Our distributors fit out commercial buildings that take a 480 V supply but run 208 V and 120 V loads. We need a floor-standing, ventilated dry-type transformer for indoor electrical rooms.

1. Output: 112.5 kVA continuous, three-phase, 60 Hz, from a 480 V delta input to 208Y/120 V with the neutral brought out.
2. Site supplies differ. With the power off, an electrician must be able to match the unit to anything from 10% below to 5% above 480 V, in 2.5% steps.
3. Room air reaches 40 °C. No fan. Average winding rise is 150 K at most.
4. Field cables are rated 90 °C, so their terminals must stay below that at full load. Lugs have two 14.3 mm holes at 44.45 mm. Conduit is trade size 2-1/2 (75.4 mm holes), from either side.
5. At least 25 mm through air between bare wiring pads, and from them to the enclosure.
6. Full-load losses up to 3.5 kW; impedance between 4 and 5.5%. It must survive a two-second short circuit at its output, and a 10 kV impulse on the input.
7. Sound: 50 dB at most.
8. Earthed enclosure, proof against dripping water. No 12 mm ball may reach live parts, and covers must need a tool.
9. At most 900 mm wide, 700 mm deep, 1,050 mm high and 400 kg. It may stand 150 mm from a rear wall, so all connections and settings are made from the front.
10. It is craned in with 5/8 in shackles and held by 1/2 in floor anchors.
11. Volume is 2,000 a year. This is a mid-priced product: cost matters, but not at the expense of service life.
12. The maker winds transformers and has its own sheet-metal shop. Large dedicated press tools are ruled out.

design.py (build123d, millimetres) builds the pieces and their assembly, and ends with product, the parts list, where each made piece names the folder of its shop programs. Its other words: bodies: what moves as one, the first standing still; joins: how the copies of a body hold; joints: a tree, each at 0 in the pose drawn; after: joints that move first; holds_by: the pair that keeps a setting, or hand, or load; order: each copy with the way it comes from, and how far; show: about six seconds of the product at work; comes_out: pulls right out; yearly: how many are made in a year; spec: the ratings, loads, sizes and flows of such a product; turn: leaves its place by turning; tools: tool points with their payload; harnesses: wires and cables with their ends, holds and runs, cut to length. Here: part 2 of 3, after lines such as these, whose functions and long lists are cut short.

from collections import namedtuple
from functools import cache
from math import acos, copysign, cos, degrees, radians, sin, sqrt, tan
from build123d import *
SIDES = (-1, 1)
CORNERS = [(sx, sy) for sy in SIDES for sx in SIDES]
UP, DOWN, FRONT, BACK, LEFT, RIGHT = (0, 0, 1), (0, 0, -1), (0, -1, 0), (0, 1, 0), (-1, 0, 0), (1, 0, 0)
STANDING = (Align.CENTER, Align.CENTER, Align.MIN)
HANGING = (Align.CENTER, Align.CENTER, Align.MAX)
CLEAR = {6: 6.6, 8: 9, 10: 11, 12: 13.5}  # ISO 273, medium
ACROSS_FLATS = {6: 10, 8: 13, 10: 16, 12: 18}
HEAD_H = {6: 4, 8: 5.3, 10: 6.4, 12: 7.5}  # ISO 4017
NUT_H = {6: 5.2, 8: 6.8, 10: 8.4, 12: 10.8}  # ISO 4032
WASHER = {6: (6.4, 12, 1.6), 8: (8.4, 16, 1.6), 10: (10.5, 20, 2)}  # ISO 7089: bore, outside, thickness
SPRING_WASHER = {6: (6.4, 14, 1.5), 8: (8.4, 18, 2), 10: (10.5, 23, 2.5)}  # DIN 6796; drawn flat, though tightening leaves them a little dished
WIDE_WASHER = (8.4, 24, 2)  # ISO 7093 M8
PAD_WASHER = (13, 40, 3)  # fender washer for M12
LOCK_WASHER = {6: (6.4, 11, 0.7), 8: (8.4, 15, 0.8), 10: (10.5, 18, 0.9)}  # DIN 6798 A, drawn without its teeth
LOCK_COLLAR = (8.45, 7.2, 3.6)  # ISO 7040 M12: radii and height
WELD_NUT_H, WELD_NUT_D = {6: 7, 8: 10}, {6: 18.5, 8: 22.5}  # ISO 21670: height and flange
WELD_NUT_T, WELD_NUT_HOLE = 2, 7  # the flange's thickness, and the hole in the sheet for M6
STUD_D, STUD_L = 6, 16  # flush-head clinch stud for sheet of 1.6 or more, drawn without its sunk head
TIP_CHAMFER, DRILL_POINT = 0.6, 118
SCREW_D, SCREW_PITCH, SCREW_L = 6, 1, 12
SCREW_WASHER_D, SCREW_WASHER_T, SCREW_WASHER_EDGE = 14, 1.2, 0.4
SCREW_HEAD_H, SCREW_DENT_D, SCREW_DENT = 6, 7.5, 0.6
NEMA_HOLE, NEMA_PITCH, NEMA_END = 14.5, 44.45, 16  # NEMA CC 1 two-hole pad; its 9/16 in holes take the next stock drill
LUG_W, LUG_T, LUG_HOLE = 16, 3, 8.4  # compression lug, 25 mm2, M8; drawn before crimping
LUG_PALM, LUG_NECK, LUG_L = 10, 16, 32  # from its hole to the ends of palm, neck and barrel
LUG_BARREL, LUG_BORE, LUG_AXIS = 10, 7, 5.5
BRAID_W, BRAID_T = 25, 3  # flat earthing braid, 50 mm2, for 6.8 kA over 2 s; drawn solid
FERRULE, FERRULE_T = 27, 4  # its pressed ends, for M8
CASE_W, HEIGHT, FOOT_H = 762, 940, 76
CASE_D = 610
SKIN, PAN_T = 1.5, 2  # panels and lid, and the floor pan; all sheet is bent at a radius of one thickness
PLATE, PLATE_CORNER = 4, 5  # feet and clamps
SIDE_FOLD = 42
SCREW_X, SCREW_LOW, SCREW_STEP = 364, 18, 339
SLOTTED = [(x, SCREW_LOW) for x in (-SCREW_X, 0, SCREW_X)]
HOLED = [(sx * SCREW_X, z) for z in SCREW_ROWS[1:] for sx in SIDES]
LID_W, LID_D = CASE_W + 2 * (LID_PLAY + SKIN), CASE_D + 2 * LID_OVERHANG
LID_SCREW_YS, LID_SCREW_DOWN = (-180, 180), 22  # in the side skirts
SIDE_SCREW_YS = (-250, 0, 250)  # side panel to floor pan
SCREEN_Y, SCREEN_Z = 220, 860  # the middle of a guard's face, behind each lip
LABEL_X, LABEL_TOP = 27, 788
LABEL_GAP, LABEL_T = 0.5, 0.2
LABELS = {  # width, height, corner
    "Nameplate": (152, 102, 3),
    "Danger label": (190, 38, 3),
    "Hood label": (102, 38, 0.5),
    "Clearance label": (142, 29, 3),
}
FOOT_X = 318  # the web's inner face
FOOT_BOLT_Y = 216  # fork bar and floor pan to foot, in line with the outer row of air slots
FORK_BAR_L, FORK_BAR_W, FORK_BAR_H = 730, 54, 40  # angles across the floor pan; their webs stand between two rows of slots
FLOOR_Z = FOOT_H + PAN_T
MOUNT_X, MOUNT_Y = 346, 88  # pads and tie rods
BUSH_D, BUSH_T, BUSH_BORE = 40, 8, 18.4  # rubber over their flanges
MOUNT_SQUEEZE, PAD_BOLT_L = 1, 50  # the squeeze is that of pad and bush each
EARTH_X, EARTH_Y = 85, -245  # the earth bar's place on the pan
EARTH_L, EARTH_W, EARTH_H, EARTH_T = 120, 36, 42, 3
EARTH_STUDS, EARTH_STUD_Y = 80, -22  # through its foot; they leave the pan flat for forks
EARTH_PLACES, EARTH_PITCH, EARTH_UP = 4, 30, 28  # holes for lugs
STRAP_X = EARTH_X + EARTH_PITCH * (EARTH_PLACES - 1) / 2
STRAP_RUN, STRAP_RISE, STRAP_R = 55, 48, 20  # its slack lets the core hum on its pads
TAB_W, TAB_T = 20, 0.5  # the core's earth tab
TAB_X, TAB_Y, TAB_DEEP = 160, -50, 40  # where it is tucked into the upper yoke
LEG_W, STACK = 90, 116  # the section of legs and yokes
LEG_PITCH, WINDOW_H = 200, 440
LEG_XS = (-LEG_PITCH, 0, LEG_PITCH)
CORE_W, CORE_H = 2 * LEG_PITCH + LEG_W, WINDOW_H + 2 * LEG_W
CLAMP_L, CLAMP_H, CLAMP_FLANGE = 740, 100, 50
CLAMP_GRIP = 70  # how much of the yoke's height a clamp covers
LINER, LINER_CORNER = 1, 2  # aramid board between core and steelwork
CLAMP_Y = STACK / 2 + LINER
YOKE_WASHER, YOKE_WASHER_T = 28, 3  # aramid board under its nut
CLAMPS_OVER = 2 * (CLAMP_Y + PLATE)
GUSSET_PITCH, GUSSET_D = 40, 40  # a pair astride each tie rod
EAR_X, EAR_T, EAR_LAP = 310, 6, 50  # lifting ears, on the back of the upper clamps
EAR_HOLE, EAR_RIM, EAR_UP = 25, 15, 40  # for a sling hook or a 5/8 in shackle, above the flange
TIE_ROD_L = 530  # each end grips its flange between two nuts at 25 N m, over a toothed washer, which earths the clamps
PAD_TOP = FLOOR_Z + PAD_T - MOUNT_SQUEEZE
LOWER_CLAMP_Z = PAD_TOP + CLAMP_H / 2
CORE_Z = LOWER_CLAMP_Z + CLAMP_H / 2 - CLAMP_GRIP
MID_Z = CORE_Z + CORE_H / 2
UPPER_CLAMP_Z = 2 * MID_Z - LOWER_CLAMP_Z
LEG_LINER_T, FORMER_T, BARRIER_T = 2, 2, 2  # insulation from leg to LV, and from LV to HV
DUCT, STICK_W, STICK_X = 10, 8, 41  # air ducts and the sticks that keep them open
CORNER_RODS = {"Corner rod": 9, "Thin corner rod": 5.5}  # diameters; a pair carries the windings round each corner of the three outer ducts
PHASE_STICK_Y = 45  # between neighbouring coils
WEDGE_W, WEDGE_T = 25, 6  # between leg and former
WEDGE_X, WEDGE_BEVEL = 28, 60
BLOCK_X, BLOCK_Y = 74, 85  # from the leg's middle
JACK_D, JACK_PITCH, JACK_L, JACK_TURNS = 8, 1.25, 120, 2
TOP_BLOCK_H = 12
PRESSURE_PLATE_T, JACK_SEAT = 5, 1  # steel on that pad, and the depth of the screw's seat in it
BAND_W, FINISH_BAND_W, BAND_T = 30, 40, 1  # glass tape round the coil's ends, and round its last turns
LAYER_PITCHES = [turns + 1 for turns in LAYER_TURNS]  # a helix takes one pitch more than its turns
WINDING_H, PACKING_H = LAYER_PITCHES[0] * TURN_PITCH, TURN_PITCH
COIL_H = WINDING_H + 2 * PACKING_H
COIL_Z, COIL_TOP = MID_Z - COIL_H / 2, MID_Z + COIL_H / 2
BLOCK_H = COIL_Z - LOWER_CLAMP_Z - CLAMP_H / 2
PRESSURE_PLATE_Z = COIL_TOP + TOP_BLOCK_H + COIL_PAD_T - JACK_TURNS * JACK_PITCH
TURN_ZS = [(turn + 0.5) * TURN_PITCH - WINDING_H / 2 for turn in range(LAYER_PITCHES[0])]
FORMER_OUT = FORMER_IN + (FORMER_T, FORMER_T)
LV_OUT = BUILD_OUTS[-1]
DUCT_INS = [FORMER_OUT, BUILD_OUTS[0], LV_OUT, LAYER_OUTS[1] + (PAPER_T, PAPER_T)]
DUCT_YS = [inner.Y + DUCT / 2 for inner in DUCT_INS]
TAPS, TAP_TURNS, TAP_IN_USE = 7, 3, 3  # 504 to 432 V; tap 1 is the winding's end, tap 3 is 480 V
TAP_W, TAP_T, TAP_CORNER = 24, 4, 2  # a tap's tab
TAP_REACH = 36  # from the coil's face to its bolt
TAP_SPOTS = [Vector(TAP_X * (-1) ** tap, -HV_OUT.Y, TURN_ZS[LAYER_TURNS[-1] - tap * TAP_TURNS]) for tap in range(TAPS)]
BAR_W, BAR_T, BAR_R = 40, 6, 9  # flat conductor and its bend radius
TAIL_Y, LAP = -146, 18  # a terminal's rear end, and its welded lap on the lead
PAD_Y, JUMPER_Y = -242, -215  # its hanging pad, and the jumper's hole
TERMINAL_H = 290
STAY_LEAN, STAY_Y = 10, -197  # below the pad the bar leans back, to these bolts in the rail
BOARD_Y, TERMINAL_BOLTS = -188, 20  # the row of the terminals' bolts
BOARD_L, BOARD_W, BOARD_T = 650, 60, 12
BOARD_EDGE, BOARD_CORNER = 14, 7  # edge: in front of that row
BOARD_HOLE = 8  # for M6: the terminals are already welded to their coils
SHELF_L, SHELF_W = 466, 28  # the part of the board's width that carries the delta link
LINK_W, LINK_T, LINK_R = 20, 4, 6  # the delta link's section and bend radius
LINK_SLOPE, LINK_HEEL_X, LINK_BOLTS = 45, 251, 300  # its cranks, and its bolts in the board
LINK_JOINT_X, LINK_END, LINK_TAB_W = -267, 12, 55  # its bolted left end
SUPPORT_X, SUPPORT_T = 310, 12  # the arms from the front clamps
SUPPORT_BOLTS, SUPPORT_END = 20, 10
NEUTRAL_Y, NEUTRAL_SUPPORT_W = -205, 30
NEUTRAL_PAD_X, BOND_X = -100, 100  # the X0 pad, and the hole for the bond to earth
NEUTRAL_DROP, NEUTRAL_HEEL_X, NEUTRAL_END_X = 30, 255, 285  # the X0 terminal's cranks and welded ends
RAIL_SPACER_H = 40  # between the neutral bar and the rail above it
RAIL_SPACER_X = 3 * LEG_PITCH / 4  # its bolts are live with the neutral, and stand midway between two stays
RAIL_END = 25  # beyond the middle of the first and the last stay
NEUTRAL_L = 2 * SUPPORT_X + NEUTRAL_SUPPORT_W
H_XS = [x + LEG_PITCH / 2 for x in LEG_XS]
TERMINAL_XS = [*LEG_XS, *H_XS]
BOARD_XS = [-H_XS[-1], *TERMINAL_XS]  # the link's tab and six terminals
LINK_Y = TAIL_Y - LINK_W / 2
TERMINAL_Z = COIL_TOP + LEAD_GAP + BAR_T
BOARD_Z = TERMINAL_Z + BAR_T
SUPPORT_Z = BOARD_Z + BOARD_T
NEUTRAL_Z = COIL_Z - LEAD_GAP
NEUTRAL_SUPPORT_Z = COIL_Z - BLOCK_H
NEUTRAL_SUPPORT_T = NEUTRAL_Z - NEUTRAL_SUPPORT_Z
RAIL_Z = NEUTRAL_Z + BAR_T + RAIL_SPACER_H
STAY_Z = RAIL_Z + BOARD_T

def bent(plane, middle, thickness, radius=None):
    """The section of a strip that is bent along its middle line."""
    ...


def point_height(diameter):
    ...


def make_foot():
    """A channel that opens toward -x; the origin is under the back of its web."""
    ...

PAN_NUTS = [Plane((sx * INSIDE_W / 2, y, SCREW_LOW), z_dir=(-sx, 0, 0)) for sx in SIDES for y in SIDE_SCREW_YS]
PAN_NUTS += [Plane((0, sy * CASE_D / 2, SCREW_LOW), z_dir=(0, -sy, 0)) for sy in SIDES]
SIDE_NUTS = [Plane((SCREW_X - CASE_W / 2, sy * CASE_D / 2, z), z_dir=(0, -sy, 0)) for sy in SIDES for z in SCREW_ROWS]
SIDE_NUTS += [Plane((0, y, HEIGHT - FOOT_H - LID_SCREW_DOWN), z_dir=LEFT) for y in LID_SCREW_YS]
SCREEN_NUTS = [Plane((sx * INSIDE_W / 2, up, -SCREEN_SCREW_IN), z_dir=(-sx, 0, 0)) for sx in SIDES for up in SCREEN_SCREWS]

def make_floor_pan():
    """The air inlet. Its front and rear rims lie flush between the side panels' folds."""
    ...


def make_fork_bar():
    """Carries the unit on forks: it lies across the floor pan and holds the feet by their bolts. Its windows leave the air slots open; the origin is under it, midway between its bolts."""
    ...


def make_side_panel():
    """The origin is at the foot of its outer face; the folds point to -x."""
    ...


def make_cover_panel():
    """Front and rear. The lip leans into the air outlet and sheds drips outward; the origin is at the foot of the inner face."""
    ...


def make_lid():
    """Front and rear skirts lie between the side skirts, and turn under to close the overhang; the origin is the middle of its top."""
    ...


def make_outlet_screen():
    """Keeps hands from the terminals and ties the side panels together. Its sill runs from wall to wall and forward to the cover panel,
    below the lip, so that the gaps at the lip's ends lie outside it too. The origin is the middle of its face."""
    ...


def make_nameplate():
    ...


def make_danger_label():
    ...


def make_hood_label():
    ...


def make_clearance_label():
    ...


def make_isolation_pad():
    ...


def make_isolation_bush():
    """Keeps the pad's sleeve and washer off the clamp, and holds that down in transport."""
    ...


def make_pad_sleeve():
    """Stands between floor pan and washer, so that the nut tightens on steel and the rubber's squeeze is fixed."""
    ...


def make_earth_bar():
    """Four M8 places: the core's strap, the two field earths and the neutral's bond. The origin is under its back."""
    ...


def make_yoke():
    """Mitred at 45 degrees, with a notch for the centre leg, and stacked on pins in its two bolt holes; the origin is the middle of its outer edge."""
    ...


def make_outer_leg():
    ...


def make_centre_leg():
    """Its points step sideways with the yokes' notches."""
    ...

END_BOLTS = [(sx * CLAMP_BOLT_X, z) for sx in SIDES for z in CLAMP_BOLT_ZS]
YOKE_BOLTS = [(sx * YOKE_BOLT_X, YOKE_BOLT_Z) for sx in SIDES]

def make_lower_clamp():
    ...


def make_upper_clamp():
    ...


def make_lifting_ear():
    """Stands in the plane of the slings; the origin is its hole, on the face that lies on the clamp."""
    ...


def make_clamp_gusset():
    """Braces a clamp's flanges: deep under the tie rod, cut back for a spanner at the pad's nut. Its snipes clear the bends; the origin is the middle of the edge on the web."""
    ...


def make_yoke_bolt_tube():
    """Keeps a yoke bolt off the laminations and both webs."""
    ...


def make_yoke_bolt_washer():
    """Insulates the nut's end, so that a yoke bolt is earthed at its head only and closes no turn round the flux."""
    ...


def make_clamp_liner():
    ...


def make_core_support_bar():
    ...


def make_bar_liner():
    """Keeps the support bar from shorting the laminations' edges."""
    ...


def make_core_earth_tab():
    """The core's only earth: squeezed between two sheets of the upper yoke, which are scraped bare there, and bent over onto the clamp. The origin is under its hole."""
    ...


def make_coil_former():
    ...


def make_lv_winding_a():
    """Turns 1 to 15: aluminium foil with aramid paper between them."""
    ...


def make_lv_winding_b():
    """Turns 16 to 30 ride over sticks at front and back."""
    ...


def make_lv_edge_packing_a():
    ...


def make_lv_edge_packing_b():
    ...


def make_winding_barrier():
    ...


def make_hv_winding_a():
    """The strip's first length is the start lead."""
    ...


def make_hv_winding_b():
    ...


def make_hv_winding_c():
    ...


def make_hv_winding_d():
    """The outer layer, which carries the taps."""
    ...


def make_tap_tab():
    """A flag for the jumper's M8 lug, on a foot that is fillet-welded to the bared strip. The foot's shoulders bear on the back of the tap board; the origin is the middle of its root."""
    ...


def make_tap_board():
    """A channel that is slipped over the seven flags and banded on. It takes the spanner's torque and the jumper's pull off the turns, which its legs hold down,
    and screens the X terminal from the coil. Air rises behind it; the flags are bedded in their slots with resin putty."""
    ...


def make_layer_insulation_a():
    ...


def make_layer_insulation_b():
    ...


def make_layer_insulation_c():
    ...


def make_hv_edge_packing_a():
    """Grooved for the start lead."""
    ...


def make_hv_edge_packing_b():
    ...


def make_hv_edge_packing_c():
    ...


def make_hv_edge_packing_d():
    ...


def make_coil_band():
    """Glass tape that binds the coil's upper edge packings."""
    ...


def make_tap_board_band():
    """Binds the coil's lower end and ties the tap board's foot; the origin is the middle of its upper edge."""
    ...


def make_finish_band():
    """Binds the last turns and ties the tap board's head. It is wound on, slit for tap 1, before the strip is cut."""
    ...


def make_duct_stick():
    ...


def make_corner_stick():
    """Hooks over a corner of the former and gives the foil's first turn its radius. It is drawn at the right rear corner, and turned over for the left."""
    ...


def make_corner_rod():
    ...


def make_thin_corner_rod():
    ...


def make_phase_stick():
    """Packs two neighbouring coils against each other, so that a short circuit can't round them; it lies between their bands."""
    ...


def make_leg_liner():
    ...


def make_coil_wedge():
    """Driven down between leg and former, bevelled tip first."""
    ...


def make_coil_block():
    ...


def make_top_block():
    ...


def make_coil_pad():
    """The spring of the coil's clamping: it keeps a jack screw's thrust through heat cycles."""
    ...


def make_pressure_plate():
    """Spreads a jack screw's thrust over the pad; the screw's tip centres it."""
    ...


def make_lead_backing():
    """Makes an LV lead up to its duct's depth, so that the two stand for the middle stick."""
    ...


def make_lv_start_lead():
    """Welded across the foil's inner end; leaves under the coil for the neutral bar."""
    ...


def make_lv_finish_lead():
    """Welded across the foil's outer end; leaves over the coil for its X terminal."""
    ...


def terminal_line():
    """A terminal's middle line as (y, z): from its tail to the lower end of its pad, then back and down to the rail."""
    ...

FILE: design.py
def terminal():
    """Lies under the board and turns down in front of it to a NEMA two-hole pad, below the coils' exhaust; its length sheds the winding's heat before the pad.
    The stay below carries no current: it takes the cable's pull, and cools the pad in the air from the floor. The origin is under its two bolts in the board."""
    with BuildPart() as bar:
        extrude(bent(Plane.YZ, terminal_line(), BAR_T, BAR_R), BAR_W / 2, both=True)
        with Locations((0, 0, 0), (0, STAY_Y - BOARD_Y, STAY_Z - TERMINAL_Z)), GridLocations(TERMINAL_BOLTS, 0, 2, 1):
            Hole(CLEAR[6] / 2, BAR_T)
        with Locations(Plane.XZ), Locations((0, NEMA_END - TERMINAL_H), (0, NEMA_END + NEMA_PITCH - TERMINAL_H)):
            Hole(NEMA_HOLE / 2)
    return bar.part


def make_lv_terminal():
    return terminal()


def make_hv_terminal():
    """With a hole for the tap jumper."""
    with BuildPart() as bar:
        add(terminal())
        with Locations((0, JUMPER_Y - BOARD_Y)):
            Hole(CLEAR[8] / 2, BAR_T)
    return bar.part


def link_line():
    """The delta link's middle line as (x, z): from its tab up onto the board, and down onto the tail of H3."""
    knee, high, low = LINK_HEEL_X - BOARD_T / tan(radians(LINK_SLOPE)), LINK_T / 2, LINK_T / 2 - BOARD_T
    return [(LINK_JOINT_X - LINK_END, low), (-LINK_HEEL_X, low), (-knee, high), (knee, high), (LINK_HEEL_X, low), (H_XS[-1] + BAR_W / 2, low)]


def make_delta_link():
    """Closes the delta; the board lies between it and the terminals that it crosses. The origin is under the middle of its run."""
    with BuildPart() as link:
        extrude(bent(Plane.XZ, link_line(), LINK_T, LINK_R), LINK_W / 2, both=True)
        with GridLocations(LINK_BOLTS, 0, 2, 1):
            Hole(CLEAR[6] / 2)
        with Locations((LINK_JOINT_X, 0)):
            Hole(CLEAR[8] / 2)
    return link.part


def make_link_tab():
    """Takes the first coil's start lead, and hangs under the board on the left support's bolts; the origin is under these."""
    with BuildPart() as tab:
        with Locations((-BAR_W / 2, TAIL_Y - BOARD_Y)):
            Box(BAR_W / 2 + H_XS[-1] + LINK_JOINT_X + LINK_END, LINK_TAB_W, BAR_T, align=(Align.MIN, Align.MAX, Align.MIN))
        with GridLocations(TERMINAL_BOLTS, 0, 2, 1):
            Hole(CLEAR[6] / 2)
        with Locations((H_XS[-1] + LINK_JOINT_X, LINK_Y - BOARD_Y)):
            Hole(CLEAR[8] / 2)
    return tab.part


def make_terminal_board():
    """Its rear corners are cut away for the delta link's ends; the origin is under the middle of the terminals' bolts."""
    with BuildPart() as board:
        with BuildSketch() as outline:
            with Locations((0, BOARD_W / 2 - BOARD_EDGE)):
                Rectangle(SHELF_L, BOARD_W)
            with Locations((0, (BOARD_W - SHELF_W) / 2 - BOARD_EDGE)):
                Rectangle(BOARD_L, BOARD_W - SHELF_W)
            fillet(outline.vertices(), BOARD_CORNER)
        extrude(amount=BOARD_T)
        with Locations(*[(x, 0) for x in BOARD_XS]), GridLocations(TERMINAL_BOLTS, 0, 2, 1):
            Hole(BOARD_HOLE / 2)
        with Locations((0, LINK_Y - BOARD_Y)), GridLocations(LINK_BOLTS, 0, 2, 1):
            Hole(BOARD_HOLE / 2)
    return board.part


def make_board_support():
    """Insulating, as it shares the bolts of H3 or the link's tab; the left one is turned over. The origin lies between its bolts in the clamp."""
    x, reach = H_XS[-1] - SUPPORT_X, -BOARD_Y - MOUNT_Y
    with BuildPart() as bar:
        with Locations((x, SUPPORT_BOLTS / 4 - reach / 2)):
            Box(BAR_W, reach + SUPPORT_BOLTS / 2 + 2 * SUPPORT_END, SUPPORT_T)
        with GridLocations(0, SUPPORT_BOLTS, 1, 2):
            Hole(CLEAR[6] / 2)
        with Locations((x, -reach)), GridLocations(TERMINAL_BOLTS, 0, 2, 1):
            Hole(CLEAR[6] / 2)
    return bar.part


def make_neutral_support():
    """The origin lies under it, between its bolts in the clamp."""
    reach = -NEUTRAL_Y - MOUNT_Y
    with BuildPart() as bar, Locations((0, -reach / 2)):
        Box(NEUTRAL_SUPPORT_W, reach + SUPPORT_BOLTS + 2 * SUPPORT_END, NEUTRAL_SUPPORT_T, align=STANDING)
        with GridLocations(0, reach, 1, 2), GridLocations(0, SUPPORT_BOLTS, 1, 2):
            Hole(CLEAR[6] / 2)
    return bar.part


def make_neutral_bar():
    """The star point; the three start leads lap under it, and the rail's spacers stand on it."""
    with BuildPart() as bar:
        Box(NEUTRAL_L, BAR_W, BAR_T, align=STANDING)
        for x in (SUPPORT_X, RAIL_SPACER_X):
            with GridLocations(2 * x, SUPPORT_BOLTS, 2, 2):
                Hole(CLEAR[6] / 2)
    return bar.part


def neutral_line():
    """The X0 terminal's middle line as (x, z)."""
    knee, high, low = NEUTRAL_HEEL_X - NEUTRAL_DROP / tan(radians(LINK_SLOPE)), -BAR_T / 2, -BAR_T / 2 - NEUTRAL_DROP
    return [(-NEUTRAL_END_X, high), (-NEUTRAL_HEEL_X, high), (-knee, low), (knee, low), (NEUTRAL_HEEL_X, high), (NEUTRAL_END_X, high)]


def make_neutral_terminal():
    """X0: a NEMA two-hole pad and an M8 hole for the bond to earth, with their lugs underneath. It hangs in the inlet air from the neutral bar's ends,
    away from the hot leads; the origin is the middle of that bar's underside."""
    with BuildPart() as bar:
        extrude(bent(Plane.XZ, neutral_line(), BAR_T, BAR_R), BAR_W / 2, both=True)
        with Locations((NEUTRAL_PAD_X, 0)), GridLocations(NEMA_PITCH, 0, 2, 1):
            Hole(NEMA_HOLE / 2)
        with Locations((BOND_X, 0)):
            Hole(CLEAR[8] / 2)
    return bar.part


def make_rail_spacer():
    with BuildPart() as block:
        Box(NEUTRAL_SUPPORT_W, BAR_W, RAIL_SPACER_H, align=STANDING)
        with GridLocations(0, SUPPORT_BOLTS, 1, 2):
            Hole(CLEAR[6] / 2)
    return block.part


def make_terminal_rail():
    """Holds the stays of the six line terminals; it stands on two spacers on the neutral bar, and the origin is under its middle line, midway between them."""
    first, last = TERMINAL_XS[0], TERMINAL_XS[-1]
    with BuildPart() as rail:
        with Locations(((first + last) / 2, 0)):
            Box(last - first + 2 * RAIL_END, BAR_W, BOARD_T, align=STANDING)
        with GridLocations(2 * RAIL_SPACER_X, SUPPORT_BOLTS, 2, 2):
            Hole(CLEAR[6] / 2)
        with Locations(*[(x, STAY_Y - NEUTRAL_Y) for x in TERMINAL_XS]), GridLocations(TERMINAL_BOLTS, 0, 2, 1):
            Hole(BOARD_HOLE / 2)
    return rail.part


# ---- Bought parts


@cache
def hexagon(size, height):
    """A head or nut with its corners turned off."""
    flat = ACROSS_FLATS[size] / 2
    with BuildPart() as blank:
        with BuildSketch():
            RegularPolygon(flat, 6, major_radius=False)
        extrude(amount=height)
        with BuildSketch(Plane.XZ):
            Polygon((0, 0), (0.95 * flat, 0), (1.2 * flat, flat / 7), (1.2 * flat, height - flat / 7), (0.95 * flat, height), (0, height), align=None)
        revolve(axis=Axis.Z, mode=Mode.INTERSECT)
    return blank.part


def shank(size, length):
    with BuildPart() as rod:
        Cylinder(size / 2, length, align=HANGING)
        chamfer(rod.edges().sort_by(Axis.Z)[0], TIP_CHAMFER)
    return rod.part


def make_bolt(size, length):
    with BuildPart() as bolt:
        add(hexagon(size, HEAD_H[size]))
        add(shank(size, length))
    return bolt.part


def make_nut(size):
    with BuildPart() as nut:
        add(hexagon(size, NUT_H[size]))
        Hole(size / 2)
    return nut.part


def make_lock_nut():
    """ISO 7040 M12."""
    with BuildPart() as nut:
        add(hexagon(12, NUT_H[12]))
        with Locations((0, 0, NUT_H[12])):
            Cone(*LOCK_COLLAR, align=STANDING)
        Hole(6)
    return nut.part


def make_washer(bore, outside, thickness):
    with BuildPart() as washer:
        Cylinder(outside / 2, thickness, align=STANDING)
        Hole(bore / 2)
    return washer.part


def make_tie_rod():
    return shank(10, TIE_ROD_L)


def make_earth_stud():
    with BuildPart() as stud:
        Cylinder(STUD_D / 2, STUD_L, align=STANDING)
        chamfer(stud.edges().sort_by(Axis.Z)[-1], TIP_CHAMFER)
    return stud.part


def make_case_screw():
    """Indented hex washer head; the teeth under it lock the screw and earth the panel."""
    with BuildPart() as screw:  # drawn without the teeth
        Cylinder(SCREW_WASHER_D / 2, SCREW_WASHER_T, align=STANDING)
        chamfer(screw.edges().sort_by(Axis.Z)[-1], SCREW_WASHER_EDGE)
        add(hexagon(SCREW_D, SCREW_HEAD_H))
        add(shank(SCREW_D, SCREW_L))
        with Locations((0, 0, SCREW_HEAD_H)):
            Hole(SCREW_DENT_D / 2, SCREW_DENT)
    return screw.part


def make_weld_nut(size):
    """Its hexagon is that of the next larger nut."""
    with BuildPart() as nut:
        Cylinder(WELD_NUT_D[size] / 2, WELD_NUT_T, align=STANDING)
        add(hexagon(size + 2, WELD_NUT_H[size]))
        Hole(size / 2)
    return nut.part


def make_cable_lug():
    """The palm lies on z = 0 about its hole; the barrel points along x."""
    with BuildPart() as lug:
        with BuildSketch():
            Circle(LUG_W / 2)
            Rectangle(LUG_PALM, LUG_W, align=(Align.MIN, Align.CENTER))
        extrude(amount=LUG_T)
        Hole(LUG_HOLE / 2)
        neck = Plane((LUG_NECK, 0, LUG_AXIS), x_dir=(0, 1, 1), z_dir=RIGHT)
        with BuildSketch(Plane((LUG_PALM, 0, LUG_T / 2), x_dir=BACK, z_dir=RIGHT)):
            Rectangle(LUG_W, LUG_T)
        with BuildSketch(neck):
            Circle(LUG_BARREL / 2)
        loft(ruled=True)
        with BuildSketch(neck):
            Circle(LUG_BARREL / 2)
            Circle(LUG_BORE / 2, mode=Mode.SUBTRACT)
        extrude(amount=LUG_L - LUG_NECK)
    return lug.part


def make_earth_strap():
    """The origin is under its hole on the clamp; it arches forward and comes down behind the earth bar."""
    far = Plane((0, EARTH_Y + MOUNT_Y, FLOOR_Z + EARTH_UP - PAD_TOP - PLATE), x_dir=RIGHT, z_dir=BACK)
    y, low, high = far.origin.Y + FERRULE_T / 2, FERRULE_T / 2, FERRULE_T / 2 + STRAP_RISE
    middle = [(0, low), (-STRAP_RUN, low), (-STRAP_RUN - STRAP_RISE, high), (y, high), (y, far.origin.Z)]
    with BuildPart() as strap:
        extrude(bent(Plane.YZ, middle, BRAID_T, STRAP_R), BRAID_W / 2, both=True)
        with Locations(Plane.XY, far):
            Box(FERRULE, FERRULE, FERRULE_T, align=STANDING)
            Hole(LUG_HOLE / 2, FERRULE_T)
    return strap.part


# ---- Places


def facing(point, way, x_dir=None):
    return Plane(point, x_dir=x_dir or (BACK if way[0] else RIGHT), z_dir=way).location


def both_ways(place):
    """A place, and the same one half a turn about the transformer's upright axis."""
    return [place, Rot(0, 0, 180) * place]


def turned_over(place):
    """A place about the core's middle, and the same one half a turn about the axis through the stack."""
    return [Pos(0, 0, MID_Z) * Rot(0, turn, 0) * place for turn in (0, 180)]


def on_coils(*places):
    return [Pos(x, 0, MID_Z) * place for x in LEG_XS for place in places or [Pos()]]


def at_blocks(z):
    return [Pos(x + sx * BLOCK_X, sy * BLOCK_Y, z) for x in LEG_XS for sx, sy in CORNERS]


def in_corners(name):
    """A corner rod's places in one coil, duct by duct: each lies where the tapering corner is as wide as the rod."""
    rod, places = CORNER_RODS[name] / 2, []
    for inner in DUCT_INS[1:]:
        radius = inner.X - LEG_W / 2
        y = 2 * radius * rod / DUCT + DUCT / 2
        x = sqrt((radius + rod) ** 2 - y**2)
        places += [Pos(sx * (LEG_W / 2 + x), sy * (inner.Y - radius + y)) for sx, sy in CORNERS]
    return places


def label_place(name):
    above = [h + LABEL_GAP for _, h, _ in list(LABELS.values())[: list(LABELS).index(name)]]
    return facing((LABEL_X, -CASE_D / 2 - SKIN, LABEL_TOP - sum(above) - LABELS[name][1] / 2), FRONT)


# Sticks as (duct, x, y); in two ducts a lead and its backing take the front middle one's place, and in the first the corner sticks take those of the outer ones.
# Between the corner rods the windings flatten by 1.6 at most; they are drawn round
LEAD_DUCTS = (0, 2)
STICKS = [
    (duct, x, sy * y) for duct, y in enumerate(DUCT_YS) for sy in SIDES for x in (-STICK_X, 0, STICK_X)
    if (duct > 0 if x else sy > 0 or duct not in LEAD_DUCTS)
]
CORNER_STICKS = [Rot(0, 0, 180), Rot(180, 0, 0), Rot(0, 180, 0), Rot(0, 0, 0)]
PACKINGS = [Pos(0, 0, sz * (WINDING_H + PACKING_H) / 2) for sz in SIDES]
OUTER_PACKINGS = [PACKINGS[0], *[Pos(0, 0, z) for z in TURN_ZS[LAYER_PITCHES[-1] :]], PACKINGS[1]]  # they also fill up the short last layer
WEDGES = [place for sx in SIDES for place in both_ways(Pos(sx * WEDGE_X, -(STACK + WEDGE_T) / 2))]
LOWER_CLAMPS, UPPER_CLAMPS = (both_ways(Pos(0, -CLAMP_Y, z)) for z in (LOWER_CLAMP_Z, UPPER_CLAMP_Z))
GUSSETS = [
    place * Pos(sx * MOUNT_X + side * GUSSET_PITCH / 2, -PLATE) * Rot(0, turn, 0)
    for places, turn in ((LOWER_CLAMPS, 0), (UPPER_CLAMPS, 180)) for place in places for sx in SIDES for side in SIDES
]
EARS = [place * facing((sx * EAR_X, 0, CLAMP_H / 2 + EAR_UP), BACK, LEFT) for place in UPPER_CLAMPS for sx in SIDES]
JACK_NUTS = [place * facing((x + sx * BLOCK_X, CLAMP_Y - BLOCK_Y, CLAMP_H / 2 - PLATE), DOWN) for place in UPPER_CLAMPS for x in LEG_XS for sx in SIDES]
JACK_TIP_Z = PRESSURE_PLATE_Z + PRESSURE_PLATE_T - JACK_SEAT - point_height(CLEAR[JACK_D]) + point_height(JACK_D - 2 * TIP_CHAMFER)
CLAMP_LINERS = [place for sz in SIDES for place in both_ways(facing((0, -STACK / 2, MID_Z + sz * (CORE_H - CLAMP_GRIP) / 2), FRONT))]

PAN, SIDE_PANELS = Pos(0, 0, FOOT_H), both_ways(Pos(CASE_W / 2, 0, FOOT_H))
SCREENS = both_ways(facing((0, -SCREEN_Y, SCREEN_Z), BACK, LEFT))
STUDS = [Pos(EARTH_X + sx * EARTH_STUDS / 2, EARTH_Y + EARTH_STUD_Y, FOOT_H) for sx in SIDES]
WELD_NUTS = [
    (f"{sheet}-{n}", place * hole.location * Pos(0, 0, thickness))
    for sheet, thickness, places, holes in (("Floor pan", PAN_T, [PAN], PAN_NUTS), ("Side panel", SKIN, SIDE_PANELS, SIDE_NUTS), ("Outlet screen", SKIN, SCREENS, SCREEN_NUTS))
    for n, place in enumerate(places, 1) for hole in holes
]
CASE_SCREWS = {
    "front": [facing((x, -CASE_D / 2 - SKIN, FOOT_H + z), FRONT) for x, z in SLOTTED + HOLED],
    "rear": [facing((x, CASE_D / 2 + SKIN, FOOT_H + z), BACK) for x, z in SLOTTED + HOLED],
    "sides": [facing((sx * CASE_W / 2, y, FOOT_H + SCREW_LOW), (sx, 0, 0)) for sx in SIDES for y in SIDE_SCREW_YS],
    "lid": [facing((sx * LID_W / 2, y, HEIGHT - LID_SCREW_DOWN), (sx, 0, 0)) for sx in SIDES for y in LID_SCREW_YS],
    "screens": [screen * hole.location * Pos(0, 0, -SKIN) * Rot(180, 0, 0) for screen in SCREENS for hole in SCREEN_NUTS],
}
SCREWS = [(where, place) for where, places in CASE_SCREWS.items() for place in places]

# Lugs, crimped to their cables: 1 to 3 on the taps, 4 to 6 on H1 to H3
TAP_LUGS = [facing(TAP_SPOTS[TAP_IN_USE - 1] + (x, -TAP_REACH, MID_Z + TAP_T / 2), UP) for x in LEG_XS]
TERMINAL_LUGS = [facing((x, JUMPER_Y, TERMINAL_Z), DOWN, LEFT) for x in H_XS]
LUGS = TAP_LUGS + TERMINAL_LUGS

# A bolted joint: a plain washer and the head on its seat, and beyond the grip a conical washer (on earth joints a toothed one) and the nut;
# wide: 1 if a wide washer spreads the conical one's load, 2 if the washer under the head is a wide one too
Bolted = namedtuple("Bolted", "job size length seat grip earth wide", defaults=[False, 0])
YOKES = {"lower": (LOWER_CLAMP_Z, 1), "upper": (UPPER_CLAMP_Z, -1)}  # the clamps' middle, and the way to the coils
SUPPORT_SPOTS = [Vector(sx * SUPPORT_X, sy * SUPPORT_BOLTS / 2) for sx, sy in CORNERS]
TERMINAL_SPOTS = [Vector(sx * TERMINAL_BOLTS / 2, BOARD_Y) for sx in SIDES]
ON_PALM = Pos(0, 0, LUG_T)
TAB_PLACE = Pos(TAB_X, -MOUNT_Y, UPPER_CLAMP_Z + CLAMP_H / 2)

BOLTED = [
    *[Bolted(f"{yoke} clamps", 10, 150, facing((x, CLAMPS_OVER / 2, middle + toward * z), BACK), CLAMPS_OVER)
      for yoke, (middle, toward) in YOKES.items() for x, z in END_BOLTS],
    *[Bolted(f"{yoke} yoke", 8, 150, facing((x, CLAMPS_OVER / 2, middle + toward * z), BACK), CLAMPS_OVER + YOKE_WASHER_T, wide=1)
      for yoke, (middle, toward) in YOKES.items() for x, z in YOKE_BOLTS],
    Bolted("earth tab", 6, 20, TAB_PLACE * Pos(0, 0, TAB_T), TAB_T + PLATE),
    *[Bolted("terminals", 6, 30, facing(spot + (x, 0, TERMINAL_Z), DOWN), BAR_T + BOARD_T) for x in [*LEG_XS, *H_XS[:-1]] for spot in TERMINAL_SPOTS],
    *[Bolted("board", 6, 40, facing(spot + (sx * H_XS[-1], 0, TERMINAL_Z), DOWN), BAR_T + BOARD_T + SUPPORT_T) for sx in SIDES for spot in TERMINAL_SPOTS],
    *[Bolted("delta link", 6, 30, facing((sx * LINK_BOLTS / 2, LINK_Y, SUPPORT_Z + LINK_T), UP), LINK_T + BOARD_T) for sx in SIDES],
    *[Bolted("board supports", 6, 30, facing(spot + (0, -MOUNT_Y, SUPPORT_Z + SUPPORT_T), UP), SUPPORT_T + PLATE) for spot in SUPPORT_SPOTS],
    *[Bolted("neutral supports", 6, 40, facing(spot + (0, -MOUNT_Y, NEUTRAL_Z), UP), NEUTRAL_SUPPORT_T + PLATE) for spot in SUPPORT_SPOTS],
    *[Bolted("neutral bar", 6, 40, facing(spot + (0, NEUTRAL_Y, NEUTRAL_Z + BAR_T), UP), BAR_T + NEUTRAL_SUPPORT_T) for spot in SUPPORT_SPOTS],
    *[Bolted("rail", 6, 70, facing((sx * RAIL_SPACER_X, NEUTRAL_Y + sy * SUPPORT_BOLTS / 2, STAY_Z), UP), STAY_Z - NEUTRAL_Z) for sx, sy in CORNERS],
    *[Bolted("stays", 6, 30, facing((x + spot.X, STAY_Y, STAY_Z + BAR_T), UP), BAR_T + BOARD_T) for x in TERMINAL_XS for spot in TERMINAL_SPOTS],
    Bolted("link on tab", 8, 25, facing((LINK_JOINT_X, LINK_Y, TERMINAL_Z), DOWN), BAR_T + LINK_T, wide=2),  # 14 N m: 24 MPa under each washer
    *[Bolted("taps", 8, 25, lug * ON_PALM, LUG_T + TAP_T, wide=1) for lug in TAP_LUGS],  # 14 N m: 8.5 kN, 43 MPa under the palm
    *[Bolted("jumpers", 8, 25, lug * ON_PALM, LUG_T + BAR_T, wide=1) for lug in TERMINAL_LUGS],
    Bolted("strap on clamp", 8, 20, facing((STRAP_X, -MOUNT_Y, PAD_TOP), DOWN), PLATE + FERRULE_T, earth=True),
    Bolted("strap on bar", 8, 20, facing((STRAP_X, EARTH_Y + FERRULE_T, FLOOR_Z + EARTH_UP), BACK), FERRULE_T + EARTH_T, earth=True),
    *[Bolted("feet", 8, 25, facing((sx * MOUNT_X, sy * FOOT_BOLT_Y, FLOOR_Z + PLATE), UP), PAN_T + 2 * PLATE) for sx, sy in CORNERS],
]
THROUGH_YOKES = [j for j in BOLTED if j.job.endswith("yoke")]
TIE_SEATS = [facing((sx * MOUNT_X, sy * MOUNT_Y, MID_Z + sz * (COIL_H / 2 + BLOCK_H + PLATE)), (0, 0, sz)) for sz in SIDES for sx, sy in CORNERS]
TIE_BACK_SEATS = [seat * Pos(0, 0, -PLATE) * Rot(180, 0, 0) for seat in TIE_SEATS]
LOW_FLANGE_Z = PAD_TOP + PLATE
PAD_WASHER_Z = LOW_FLANGE_Z + BUSH_T - MOUNT_SQUEEZE


def at_mounts(z, way=UP):
    return [facing((sx * MOUNT_X, sy * MOUNT_Y, z), way) for sx, sy in CORNERS]


def head_seat(joint):
    return joint.seat * Pos(0, 0, (WIDE_WASHER if joint.wide == 2 else WASHER[joint.size])[2])


def far_seat(joint):
    return joint.seat * Pos(0, 0, -joint.grip) * Rot(180, 0, 0)


def lock_seat(joint):
    return far_seat(joint) * Pos(0, 0, WIDE_WASHER[2] if joint.wide else 0)


def placed(piece, places):
    return [place * piece for place in places]


def bolts(size, length):
    return placed(make_bolt(size, length), [head_seat(j) for j in BOLTED if (j.size, j.length) == (size, length)])


def washers(size):
    return placed(make_washer(*WASHER[size]), [j.seat for j in BOLTED if j.size == size and j.wide < 2])


def wide_washers():
    return placed(make_washer(*WIDE_WASHER), [seat for j in BOLTED for seat in (far_seat(j), j.seat)[: j.wide]])


def spring_washers(size):
    return placed(make_washer(*SPRING_WASHER[size]), [lock_seat(j) for j in BOLTED if j.size == size and not j.earth])


def nuts(size):
    return placed(make_nut(size), [lock_seat(j) * Pos(0, 0, (LOCK_WASHER if j.earth else SPRING_WASHER)[size][2]) for j in BOLTED if j.size == size])


if __name__ == "__main__":
    assembly = Compound(children=[
        *placed(make_foot(), both_ways(Pos(-FOOT_X, 0, 0))),  # Foot
        PAN * make_floor_pan(),  # Floor pan-1
        *placed(make_fork_bar(), both_ways(Pos(0, -FOOT_BOLT_Y, FLOOR_Z))),  # Fork bar
        *placed(make_side_panel(), SIDE_PANELS),  # Side panel
        *placed(make_outlet_screen(), SCREENS),  # Outlet screen
        *placed(make_cover_panel(), both_ways(Pos(0, -CASE_D / 2, FOOT_H))),  # Cover panel
        Pos(0, 0, HEIGHT) * make_lid(),  # Lid-1
        label_place("Nameplate") * make_nameplate(),  # Nameplate-1
        label_place("Danger label") * make_danger_label(),  # Danger label-1
        label_place("Hood label") * make_hood_label(),  # Hood label-1
        label_place("Clearance label") * make_clearance_label(),  # Clearance label-1
        *placed(make_case_screw(), [place for _, place in SCREWS]),  # Case screw
        *placed(make_weld_nut(SCREW_D), [place for _, place in WELD_NUTS]),  # Weld nut
        Pos(EARTH_X, EARTH_Y, FLOOR_Z) * make_earth_bar(),  # Earth bar-1
        *placed(make_earth_stud(), STUDS),  # Earth stud
        *placed(make_washer(*LOCK_WASHER[STUD_D]), [stud * Pos(0, 0, PAN_T + EARTH_T) for stud in STUDS]),  # Earth stud washer
        *placed(make_nut(STUD_D), [stud * Pos(0, 0, PAN_T + EARTH_T + LOCK_WASHER[STUD_D][2]) for stud in STUDS]),  # Earth stud nut
        Pos(STRAP_X, -MOUNT_Y, LOW_FLANGE_Z) * make_earth_strap(),  # Earth strap-1
        *placed(make_isolation_pad(), at_mounts(FLOOR_Z)),  # Isolation pad
        *placed(make_isolation_bush(), at_mounts(LOW_FLANGE_Z)),  # Isolation bush
        *placed(make_pad_sleeve(), at_mounts(FLOOR_Z)),  # Pad sleeve
        *placed(make_bolt(12, PAD_BOLT_L), at_mounts(FOOT_H - PLATE, DOWN)),  # Pad bolt
        *placed(make_washer(*PAD_WASHER), at_mounts(PAD_WASHER_Z)),  # Pad washer
        *placed(make_lock_nut(), at_mounts(PAD_WASHER_Z + PAD_WASHER[2])),  # Pad nut
        *placed(make_yoke(), turned_over(Pos(0, 0, -CORE_H / 2))),  # Yoke
        *placed(make_outer_leg(), turned_over(Pos(LEG_PITCH, 0, 0))[::-1]),  # Outer leg
        Pos(0, 0, MID_Z) * make_centre_leg(),  # Centre leg-1
        *placed(make_lower_clamp(), LOWER_CLAMPS),  # Lower clamp
        *placed(make_upper_clamp(), UPPER_CLAMPS),  # Upper clamp
        *placed(make_clamp_gusset(), GUSSETS),  # Clamp gusset
        *placed(make_lifting_ear(), EARS),  # Lifting ear
        *placed(make_yoke_bolt_tube(), [j.seat * Pos(0, 0, -j.grip / 2) for j in THROUGH_YOKES]),  # Yoke bolt tube
        *placed(make_yoke_bolt_washer(), [j.seat * Pos(0, 0, -j.grip) for j in THROUGH_YOKES]),  # Yoke bolt washer
        *placed(make_clamp_liner(), CLAMP_LINERS),  # Clamp liner
        *placed(make_core_support_bar(), [Pos(x, 0, CORE_Z - LINER) for x in LEG_XS]),  # Core support bar
        *placed(make_bar_liner(), [Pos(x, 0, CORE_Z - LINER) for x in LEG_XS]),  # Bar liner
        TAB_PLACE * make_core_earth_tab(),  # Core earth tab-1
        *placed(make_tie_rod(), at_mounts(MID_Z + TIE_ROD_L / 2)),  # Tie rod
        *placed(make_washer(*WASHER[10]), TIE_SEATS),  # Tie rod washer
        *placed(make_nut(10), [seat * Pos(0, 0, WASHER[10][2]) for seat in TIE_SEATS]),  # Tie rod nut
        *placed(make_washer(*LOCK_WASHER[10]), TIE_BACK_SEATS),  # Tie rod toothed washer
        *placed(make_nut(10), [seat * Pos(0, 0, LOCK_WASHER[10][2]) for seat in TIE_BACK_SEATS]),  # Tie rod back nut
        *placed(make_coil_former(), on_coils()),  # Coil former
        *placed(make_lv_winding_a(), on_coils()),  # LV winding A
        *placed(make_lv_winding_b(), on_coils()),  # LV winding B
        *placed(make_lv_edge_packing_a(), on_coils(*PACKINGS)),  # LV edge packing A
        *placed(make_lv_edge_packing_b(), on_coils(*PACKINGS)),  # LV edge packing B
        *placed(make_winding_barrier(), on_coils()),  # Winding barrier
        *placed(make_hv_winding_a(), on_coils()),  # HV winding A
        *placed(make_hv_winding_b(), on_coils()),  # HV winding B
        *placed(make_hv_winding_c(), on_coils()),  # HV winding C
        *placed(make_hv_winding_d(), on_coils()),  # HV winding D
        *placed(make_layer_insulation_a(), on_coils()),  # Layer insulation A
        *placed(make_layer_insulation_b(), on_coils()),  # Layer insulation B
        *placed(make_layer_insulation_c(), on_coils()),  # Layer insulation C
        *placed(make_hv_edge_packing_a(), on_coils(*PACKINGS)),  # HV edge packing A
        *placed(make_hv_edge_packing_b(), on_coils(*PACKINGS)),  # HV edge packing B
        *placed(make_hv_edge_packing_c(), on_coils(*PACKINGS)),  # HV edge packing C
        *placed(make_hv_edge_packing_d(), on_coils(*OUTER_PACKINGS)),  # HV edge packing D
        *placed(make_tap_tab(), on_coils(*[Pos(spot) for spot in TAP_SPOTS])),  # Tap tab
        *placed(make_tap_board(), on_coils()),  # Tap board
        *placed(make_tap_board_band(), on_coils(Pos(0, 0, BAND_W - COIL_H / 2))),  # Tap board band
        *placed(make_coil_band(), on_coils(Pos(0, 0, (COIL_H - BAND_W) / 2))),  # Coil band
        *placed(make_finish_band(), on_coils()),  # Finish band
        *placed(make_duct_stick(), on_coils(*[Pos(x, y) for _, x, y in STICKS])),  # Duct stick
        *placed(make_corner_stick(), on_coils(*CORNER_STICKS)),  # Corner stick
        *placed(make_corner_rod(), on_coils(*in_corners("Corner rod"))),  # Corner rod
        *placed(make_thin_corner_rod(), on_coils(*in_corners("Thin corner rod"))),  # Thin corner rod
        *placed(make_phase_stick(), [Pos(sx * LEG_PITCH / 2, sy * PHASE_STICK_Y, MID_Z - FINISH_BAND_W / 2) * Rot(0, 0, 90) for sx, sy in CORNERS]),  # Phase stick
        *placed(make_leg_liner(), on_coils(*both_ways(Pos((LEG_W + LEG_LINER_T) / 2, 0)))),  # Leg liner
        *placed(make_coil_wedge(), on_coils(*WEDGES)),  # Coil wedge
        *placed(make_coil_block(), at_blocks(COIL_Z - BLOCK_H)),  # Coil block
        *placed(make_top_block(), at_blocks(COIL_TOP)),  # Top block
        *placed(make_coil_pad(), at_blocks(COIL_TOP + TOP_BLOCK_H)),  # Coil pad
        *placed(make_pressure_plate(), at_blocks(PRESSURE_PLATE_Z)),  # Pressure plate
        *placed(make_weld_nut(JACK_D), JACK_NUTS),  # Jack weld nut
        *placed(make_nut(JACK_D), at_blocks(UPPER_CLAMP_Z + CLAMP_H / 2)),  # Jack lock nut
        *placed(make_bolt(JACK_D, JACK_L), at_blocks(JACK_TIP_Z + JACK_L)),  # Jack screw
        *placed(make_lead_backing(), on_coils(Pos(0, -FORMER_OUT.Y), Pos(0, -LV_OUT.Y - BAR_T))),  # Lead backing
        *placed(make_lv_start_lead(), on_coils()),  # LV start lead
        *placed(make_lv_finish_lead(), on_coils()),  # LV finish lead
        *placed(make_lv_terminal(), [Pos(x, BOARD_Y, TERMINAL_Z) for x in LEG_XS]),  # LV terminal
        *placed(make_hv_terminal(), [Pos(x, BOARD_Y, TERMINAL_Z) for x in H_XS]),  # HV terminal
        Pos(0, LINK_Y, SUPPORT_Z) * make_delta_link(),  # Delta link-1
        Pos(-H_XS[-1], BOARD_Y, TERMINAL_Z) * make_link_tab(),  # Link tab-1
        Pos(0, BOARD_Y, BOARD_Z) * make_terminal_board(),  # Terminal board-1
        *placed(make_board_support(), [Pos(0, -MOUNT_Y, SUPPORT_Z + SUPPORT_T / 2) * Rot(0, turn, 0) * Pos(SUPPORT_X, 0) for turn in (180, 0)]),  # Board support
        Pos(0, NEUTRAL_Y, NEUTRAL_Z) * make_neutral_bar(),  # Neutral bar-1
        Pos(0, NEUTRAL_Y, NEUTRAL_Z) * make_neutral_terminal(),  # Neutral terminal-1
        *placed(make_rail_spacer(), [Pos(sx * RAIL_SPACER_X, NEUTRAL_Y, NEUTRAL_Z + BAR_T) for sx in SIDES]),  # Rail spacer
        Pos(0, NEUTRAL_Y, RAIL_Z) * make_terminal_rail(),  # Terminal rail-1
        *placed(make_neutral_support(), [Pos(sx * SUPPORT_X, -MOUNT_Y, NEUTRAL_SUPPORT_Z) for sx in SIDES]),  # Neutral support
        *placed(make_cable_lug(), LUGS),  # Cable lug
        *bolts(6, 20),  # Bolt M6x20
        *bolts(6, 30),  # Bolt M6x30
        *bolts(6, 40),  # Bolt M6x40
        *bolts(6, 70),  # Bolt M6x70
        *bolts(8, 20),  # Bolt M8x20
        *bolts(8, 25),  # Bolt M8x25
        *bolts(8, 150),  # Bolt M8x150
        *bolts(10, 150),  # Bolt M10x150
        *washers(6),  # Washer M6
        *washers(8),  # Washer M8
        *washers(10),  # Washer M10
        *wide_washers(),  # Wide washer M8
        *spring_washers(6),  # Conical washer M6
        *spring_washers(8),  # Conical washer M8
        *spring_washers(10),  # Conical washer M10
        *placed(make_washer(*LOCK_WASHER[8]), [far_seat(j) for j in BOLTED if j.earth]),  # Toothed lock washer
        *nuts(6),  # Nut M6
        *nuts(8),  # Nut M8
        *nuts(10),  # Nut M10
    ])


# ---- Product

GREY, BLACK = "#969790 paint", "#2b2b2b paint"
RED_GLASS, ARAMID, WHITE_GLASS = "#9c3228 plastic", "#c9a05a plastic", "#d8c79c plastic"
VARNISHED_STEEL, VARNISHED_PAPER = "#4d4a47 plastic", "#8a4a22 plastic"
CORE_STEEL = "grain-oriented electrical steel"
LEGS = ["Outer leg-1", "Centre leg-1", "Outer leg-2"]
CLAMPS = ["Lower clamp-1", "Lower clamp-2", "Upper clamp-1", "Upper clamp-2"]
PHASES = (1, 2, 3)
LV_WINDINGS = [f"LV winding {build}" for build in "AB"]
LV_PACKINGS = [f"LV edge packing {build}" for build in "AB"]
HV_WINDINGS = [f"HV winding {layer}" for layer in "ABCD"]
LAYER_PAPERS = [f"Layer insulation {layer}" for layer in "ABC"]
HV_PACKINGS = [f"HV edge packing {layer}" for layer in "ABCD"]
HV_STARTS = ["Link tab-1", "HV terminal-1", "HV terminal-2"]  # what each coil's start lead is welded to


def made(material, finish, *pieces):
    return {name: {"folder": name.lower().replace(" ", "_"), "material": material, "finish": finish} for name in pieces}


def conical(size, grams):
    return {"bought": f"conical spring washer DIN 6796 for M{size}", "material": "spring steel", "finish": "zinc steel", "grams": grams}


def toothed(size, grams):
    return {"bought": f"toothed lock washer DIN 6798 A for M{size}", "material": "spring steel", "finish": "zinc steel", "grams": grams}


def weld_nut(size, pitch, grams):
    return {"bought": f"hexagon weld nut with flange ISO 21670 M{size}", "material": "steel", "finish": "steel", "grams": grams,  # coated with its sheet
            "threads": [{"male": False, "d": size, "pitch": pitch, "from": [0, 0, 0], "to": [0, 0, WELD_NUT_H[size]]}]}


def copies(piece, count, batch=1):
    """The names of that batch of a piece's copies."""
    return [f"{piece}-{(batch - 1) * count + n + 1}" for n in range(count)]


def axis_of(place):
    return tuple(round(v) for v in place.z_axis.direction)


def put(names, way, travel, beyond=None):
    """A step of assembly; beyond is a further move for what has to be reached in from the side."""
    step = {"put": [names] if isinstance(names, str) else names}
    return step | ({"path": [tuple(Vector(way) * travel), beyond]} if beyond else {"from": way, "travel": travel})


def from_the_ends(names, way, travel):
    """Two steps for copies that stand by turns at the left and the right end."""
    return [put(names[k::2], way, travel, (sx * 80, 0, 0)) for k, sx in enumerate(SIDES)]


def from_the_faces(names, way, travel):
    """Two steps for copies that go in over the fork bars and between the gussets, the first two at the front and the others at the back."""
    return [put(pair, way, travel, (0, sy * CASE_D / 2, 2 * FORK_BAR_H)) for pair, sy in zip((names[:2], names[2:]), SIDES)]


def wound(*names):
    return {"put": list(names), "in_place": "wound"}


def bolting(job, past_head=None, past_nut=None):
    """The steps that close the bolted joints of one job, with a further move on a side that is reached sideways."""
    mine = [(j, BOLTED[: k + 1]) for k, j in enumerate(BOLTED) if j.job == job]
    by_size = [sum(o.size == j.size for o in upto) for j, upto in mine]
    by_length = [sum((o.size, o.length) == (j.size, j.length) for o in upto) for j, upto in mine]
    by_lock = [sum((o.size, o.earth) == (j.size, j.earth) for o in upto) for j, upto in mine]
    by_plain = [sum(o.size == j.size and o.wide < 2 for o in upto) for j, upto in mine]
    by_wide = [sum(o.wide for o in upto) for _, upto in mine]
    j = mine[0][0]
    lock = "Toothed lock washer" if j.earth else f"Conical washer M{j.size}"
    under_head = [f"Wide washer M8-{n}" for n in by_wide] if j.wide == 2 else [f"Washer M{j.size}-{n}" for n in by_plain]
    head, tail, thread = axis_of(j.seat), axis_of(far_seat(j)), j.length - j.grip
    return [
        put(under_head, head, 10, past_head),
        put([f"Bolt M{j.size}x{j.length}-{n}" for n in by_length], head, j.length + 10, past_head),
        *([put([f"Wide washer M8-{n + 1 - j.wide}" for n in by_wide], tail, thread, past_nut)] if j.wide else []),
        put([f"{lock}-{n}" for n in by_lock], tail, thread, past_nut),
        put([f"Nut M{j.size}-{n}" for n in by_size], tail, thread, past_nut),
    ]


def through_yoke(n, job):
    return [put(copies("Yoke bolt tube", 2, n), BACK, CLAMPS_OVER + 10), put(copies("Yoke bolt washer", 2, n), FRONT, CLAMP_FLANGE), *bolting(job)]


def screws(where):
    return [(f"Case screw-{n}", place) for n, (panel, place) in enumerate(SCREWS, 1) if panel == where]


def along_their_axes(fasteners, travel):
    """A step for each side from which these go in."""
    ways = sorted({axis_of(place) for _, place in fasteners})
    return [put([name for name, place in fasteners if axis_of(place) == way], way, travel) for way in ways]


def screwing(where):
    return along_their_axes(screws(where), 2 * SCREW_L)


def with_nuts(sheet):
    """A sheet's nuts are welded on aside, before it is coated."""
    mine = [(f"Weld nut-{n}", place) for n, (host, place) in enumerate(WELD_NUTS, 1) if host == sheet]
    return [{"put": [sheet]}, *along_their_axes(mine, SIDE_FOLD)]


def sticks(phase, duct):
    return [name for name, stick in zip(copies("Duct stick", len(STICKS), phase), STICKS) if stick[0] == duct]


def corners(phase, duct):
    """What stands in a duct's corners, as sets of four, the front two first."""
    rodded = len(DUCT_INS) - 1
    return [copies(rod, 4, rodded * (phase - 1) + duct) for rod in CORNER_RODS] if duct else [copies("Corner stick", 4, phase)]


def spacers(phase, duct):
    return sticks(phase, duct) + [name for four in corners(phase, duct) for name in four]


def duct_steps(phase, duct):
    """A duct's sticks and rods are taped onto what is wound so far, at front and back."""
    sets = [sticks(phase, duct), *corners(phase, duct)]
    front = [name for names in sets for name in names[: len(names) // 2]]
    return [put(front, FRONT, 100), put([name for name in spacers(phase, duct) if name not in front], BACK, 100)]


def hv_packings(phase):
    """A coil's HV edge packings, layer by layer, each layer's from below."""
    return [copies(piece, len(OUTER_PACKINGS if piece == HV_PACKINGS[-1] else PACKINGS), phase) for piece in HV_PACKINGS]


def gusseted(n, way, travel):
    """A clamp is welded and painted aside, then put in."""
    name, (mouth, back) = f"clamp {n}", (FRONT, BACK) if n % 2 else (BACK, FRONT)
    upper = [put(copies("Jack weld nut", 6, n - 2), mouth, CLAMP_FLANGE), put(copies("Lifting ear", 2, n - 2), back, 20)] if n > 2 else []
    return [{"group": name, "steps": [{"put": [CLAMPS[n - 1]]}, put(copies("Clamp gusset", 4, n), mouth, CLAMP_FLANGE), *upper]}, put(f"@{name}", way, travel)]


def coil_joins(n):
    former, barrier = f"Coil former-{n}", f"Winding barrier-{n}"
    lv, hv, papers = ([f"{piece}-{n}" for piece in pieces] for pieces in (LV_WINDINGS, HV_WINDINGS, LAYER_PAPERS))
    packings = hv_packings(n)
    varnished = [  # "glue" is the varnish, baked on once core and coils are wedged and clamped
        (spacers(n, 0), [former, lv[0]]),
        (spacers(n, 1), lv),
        (spacers(n, 2), [lv[1], barrier]),
        (spacers(n, 3), [papers[1], hv[2]]),
        ([f"Lead backing-{2 * n - 1}"], [former, f"LV start lead-{n}"]),
        ([f"Lead backing-{2 * n}"], [barrier, f"LV finish lead-{n}"]),
        *[([*copies(packing, 2, n), tube], [build]) for packing, tube, build in zip(LV_PACKINGS, (former, barrier), lv)],
        *[([layer, *ends], [under]) for layer, ends, under in zip(hv, packings, [barrier, *papers])],
        *[([paper], [layer]) for paper, layer in zip(papers, hv)],
        ([f"Tap board band-{n}", f"Finish band-{n}"], [hv[-1], f"Tap board-{n}"]),
        ([hv[-1], *copies("Tap tab", TAPS, n)], [f"Tap board-{n}"]),
        (copies("Leg liner", 2, n), [LEGS[n - 1]]),
        (copies("Coil wedge", 4, n), [LEGS[n - 1], former]),
        (copies("Coil block", 4, n) + [f"Tap board band-{n}"], [packings[-1][0]]),
        (copies("Top block", 4, n) + [f"Coil band-{n}"], [packings[-1][-1]]),
        *[(copies("Coil block", 2, 2 * (n - 1) + side), [f"Lower clamp-{side}"]) for side in (1, 2)],
        ([LEGS[n - 1]], copies("Yoke", 2)),
        ([f"Bar liner-{n}"], ["Yoke-1", f"Core support bar-{n}"]),
    ]
    welded = [  # laps and tabs are TIG-welded, but the foil is welded to its leads cold, by pressure
        ([f"LV start lead-{n}"], [lv[0], "Neutral bar-1"]),
        ([f"LV finish lead-{n}"], [lv[-1], f"LV terminal-{n}"]),
        ([HV_STARTS[n - 1]], [hv[0]]),
        (copies("Tap tab", TAPS, n), [hv[-1]]),
    ]
    return [[a, b, how] for how, sets in (("glue", varnished), ("weld", welded)) for some, others in sets for a in some for b in others]
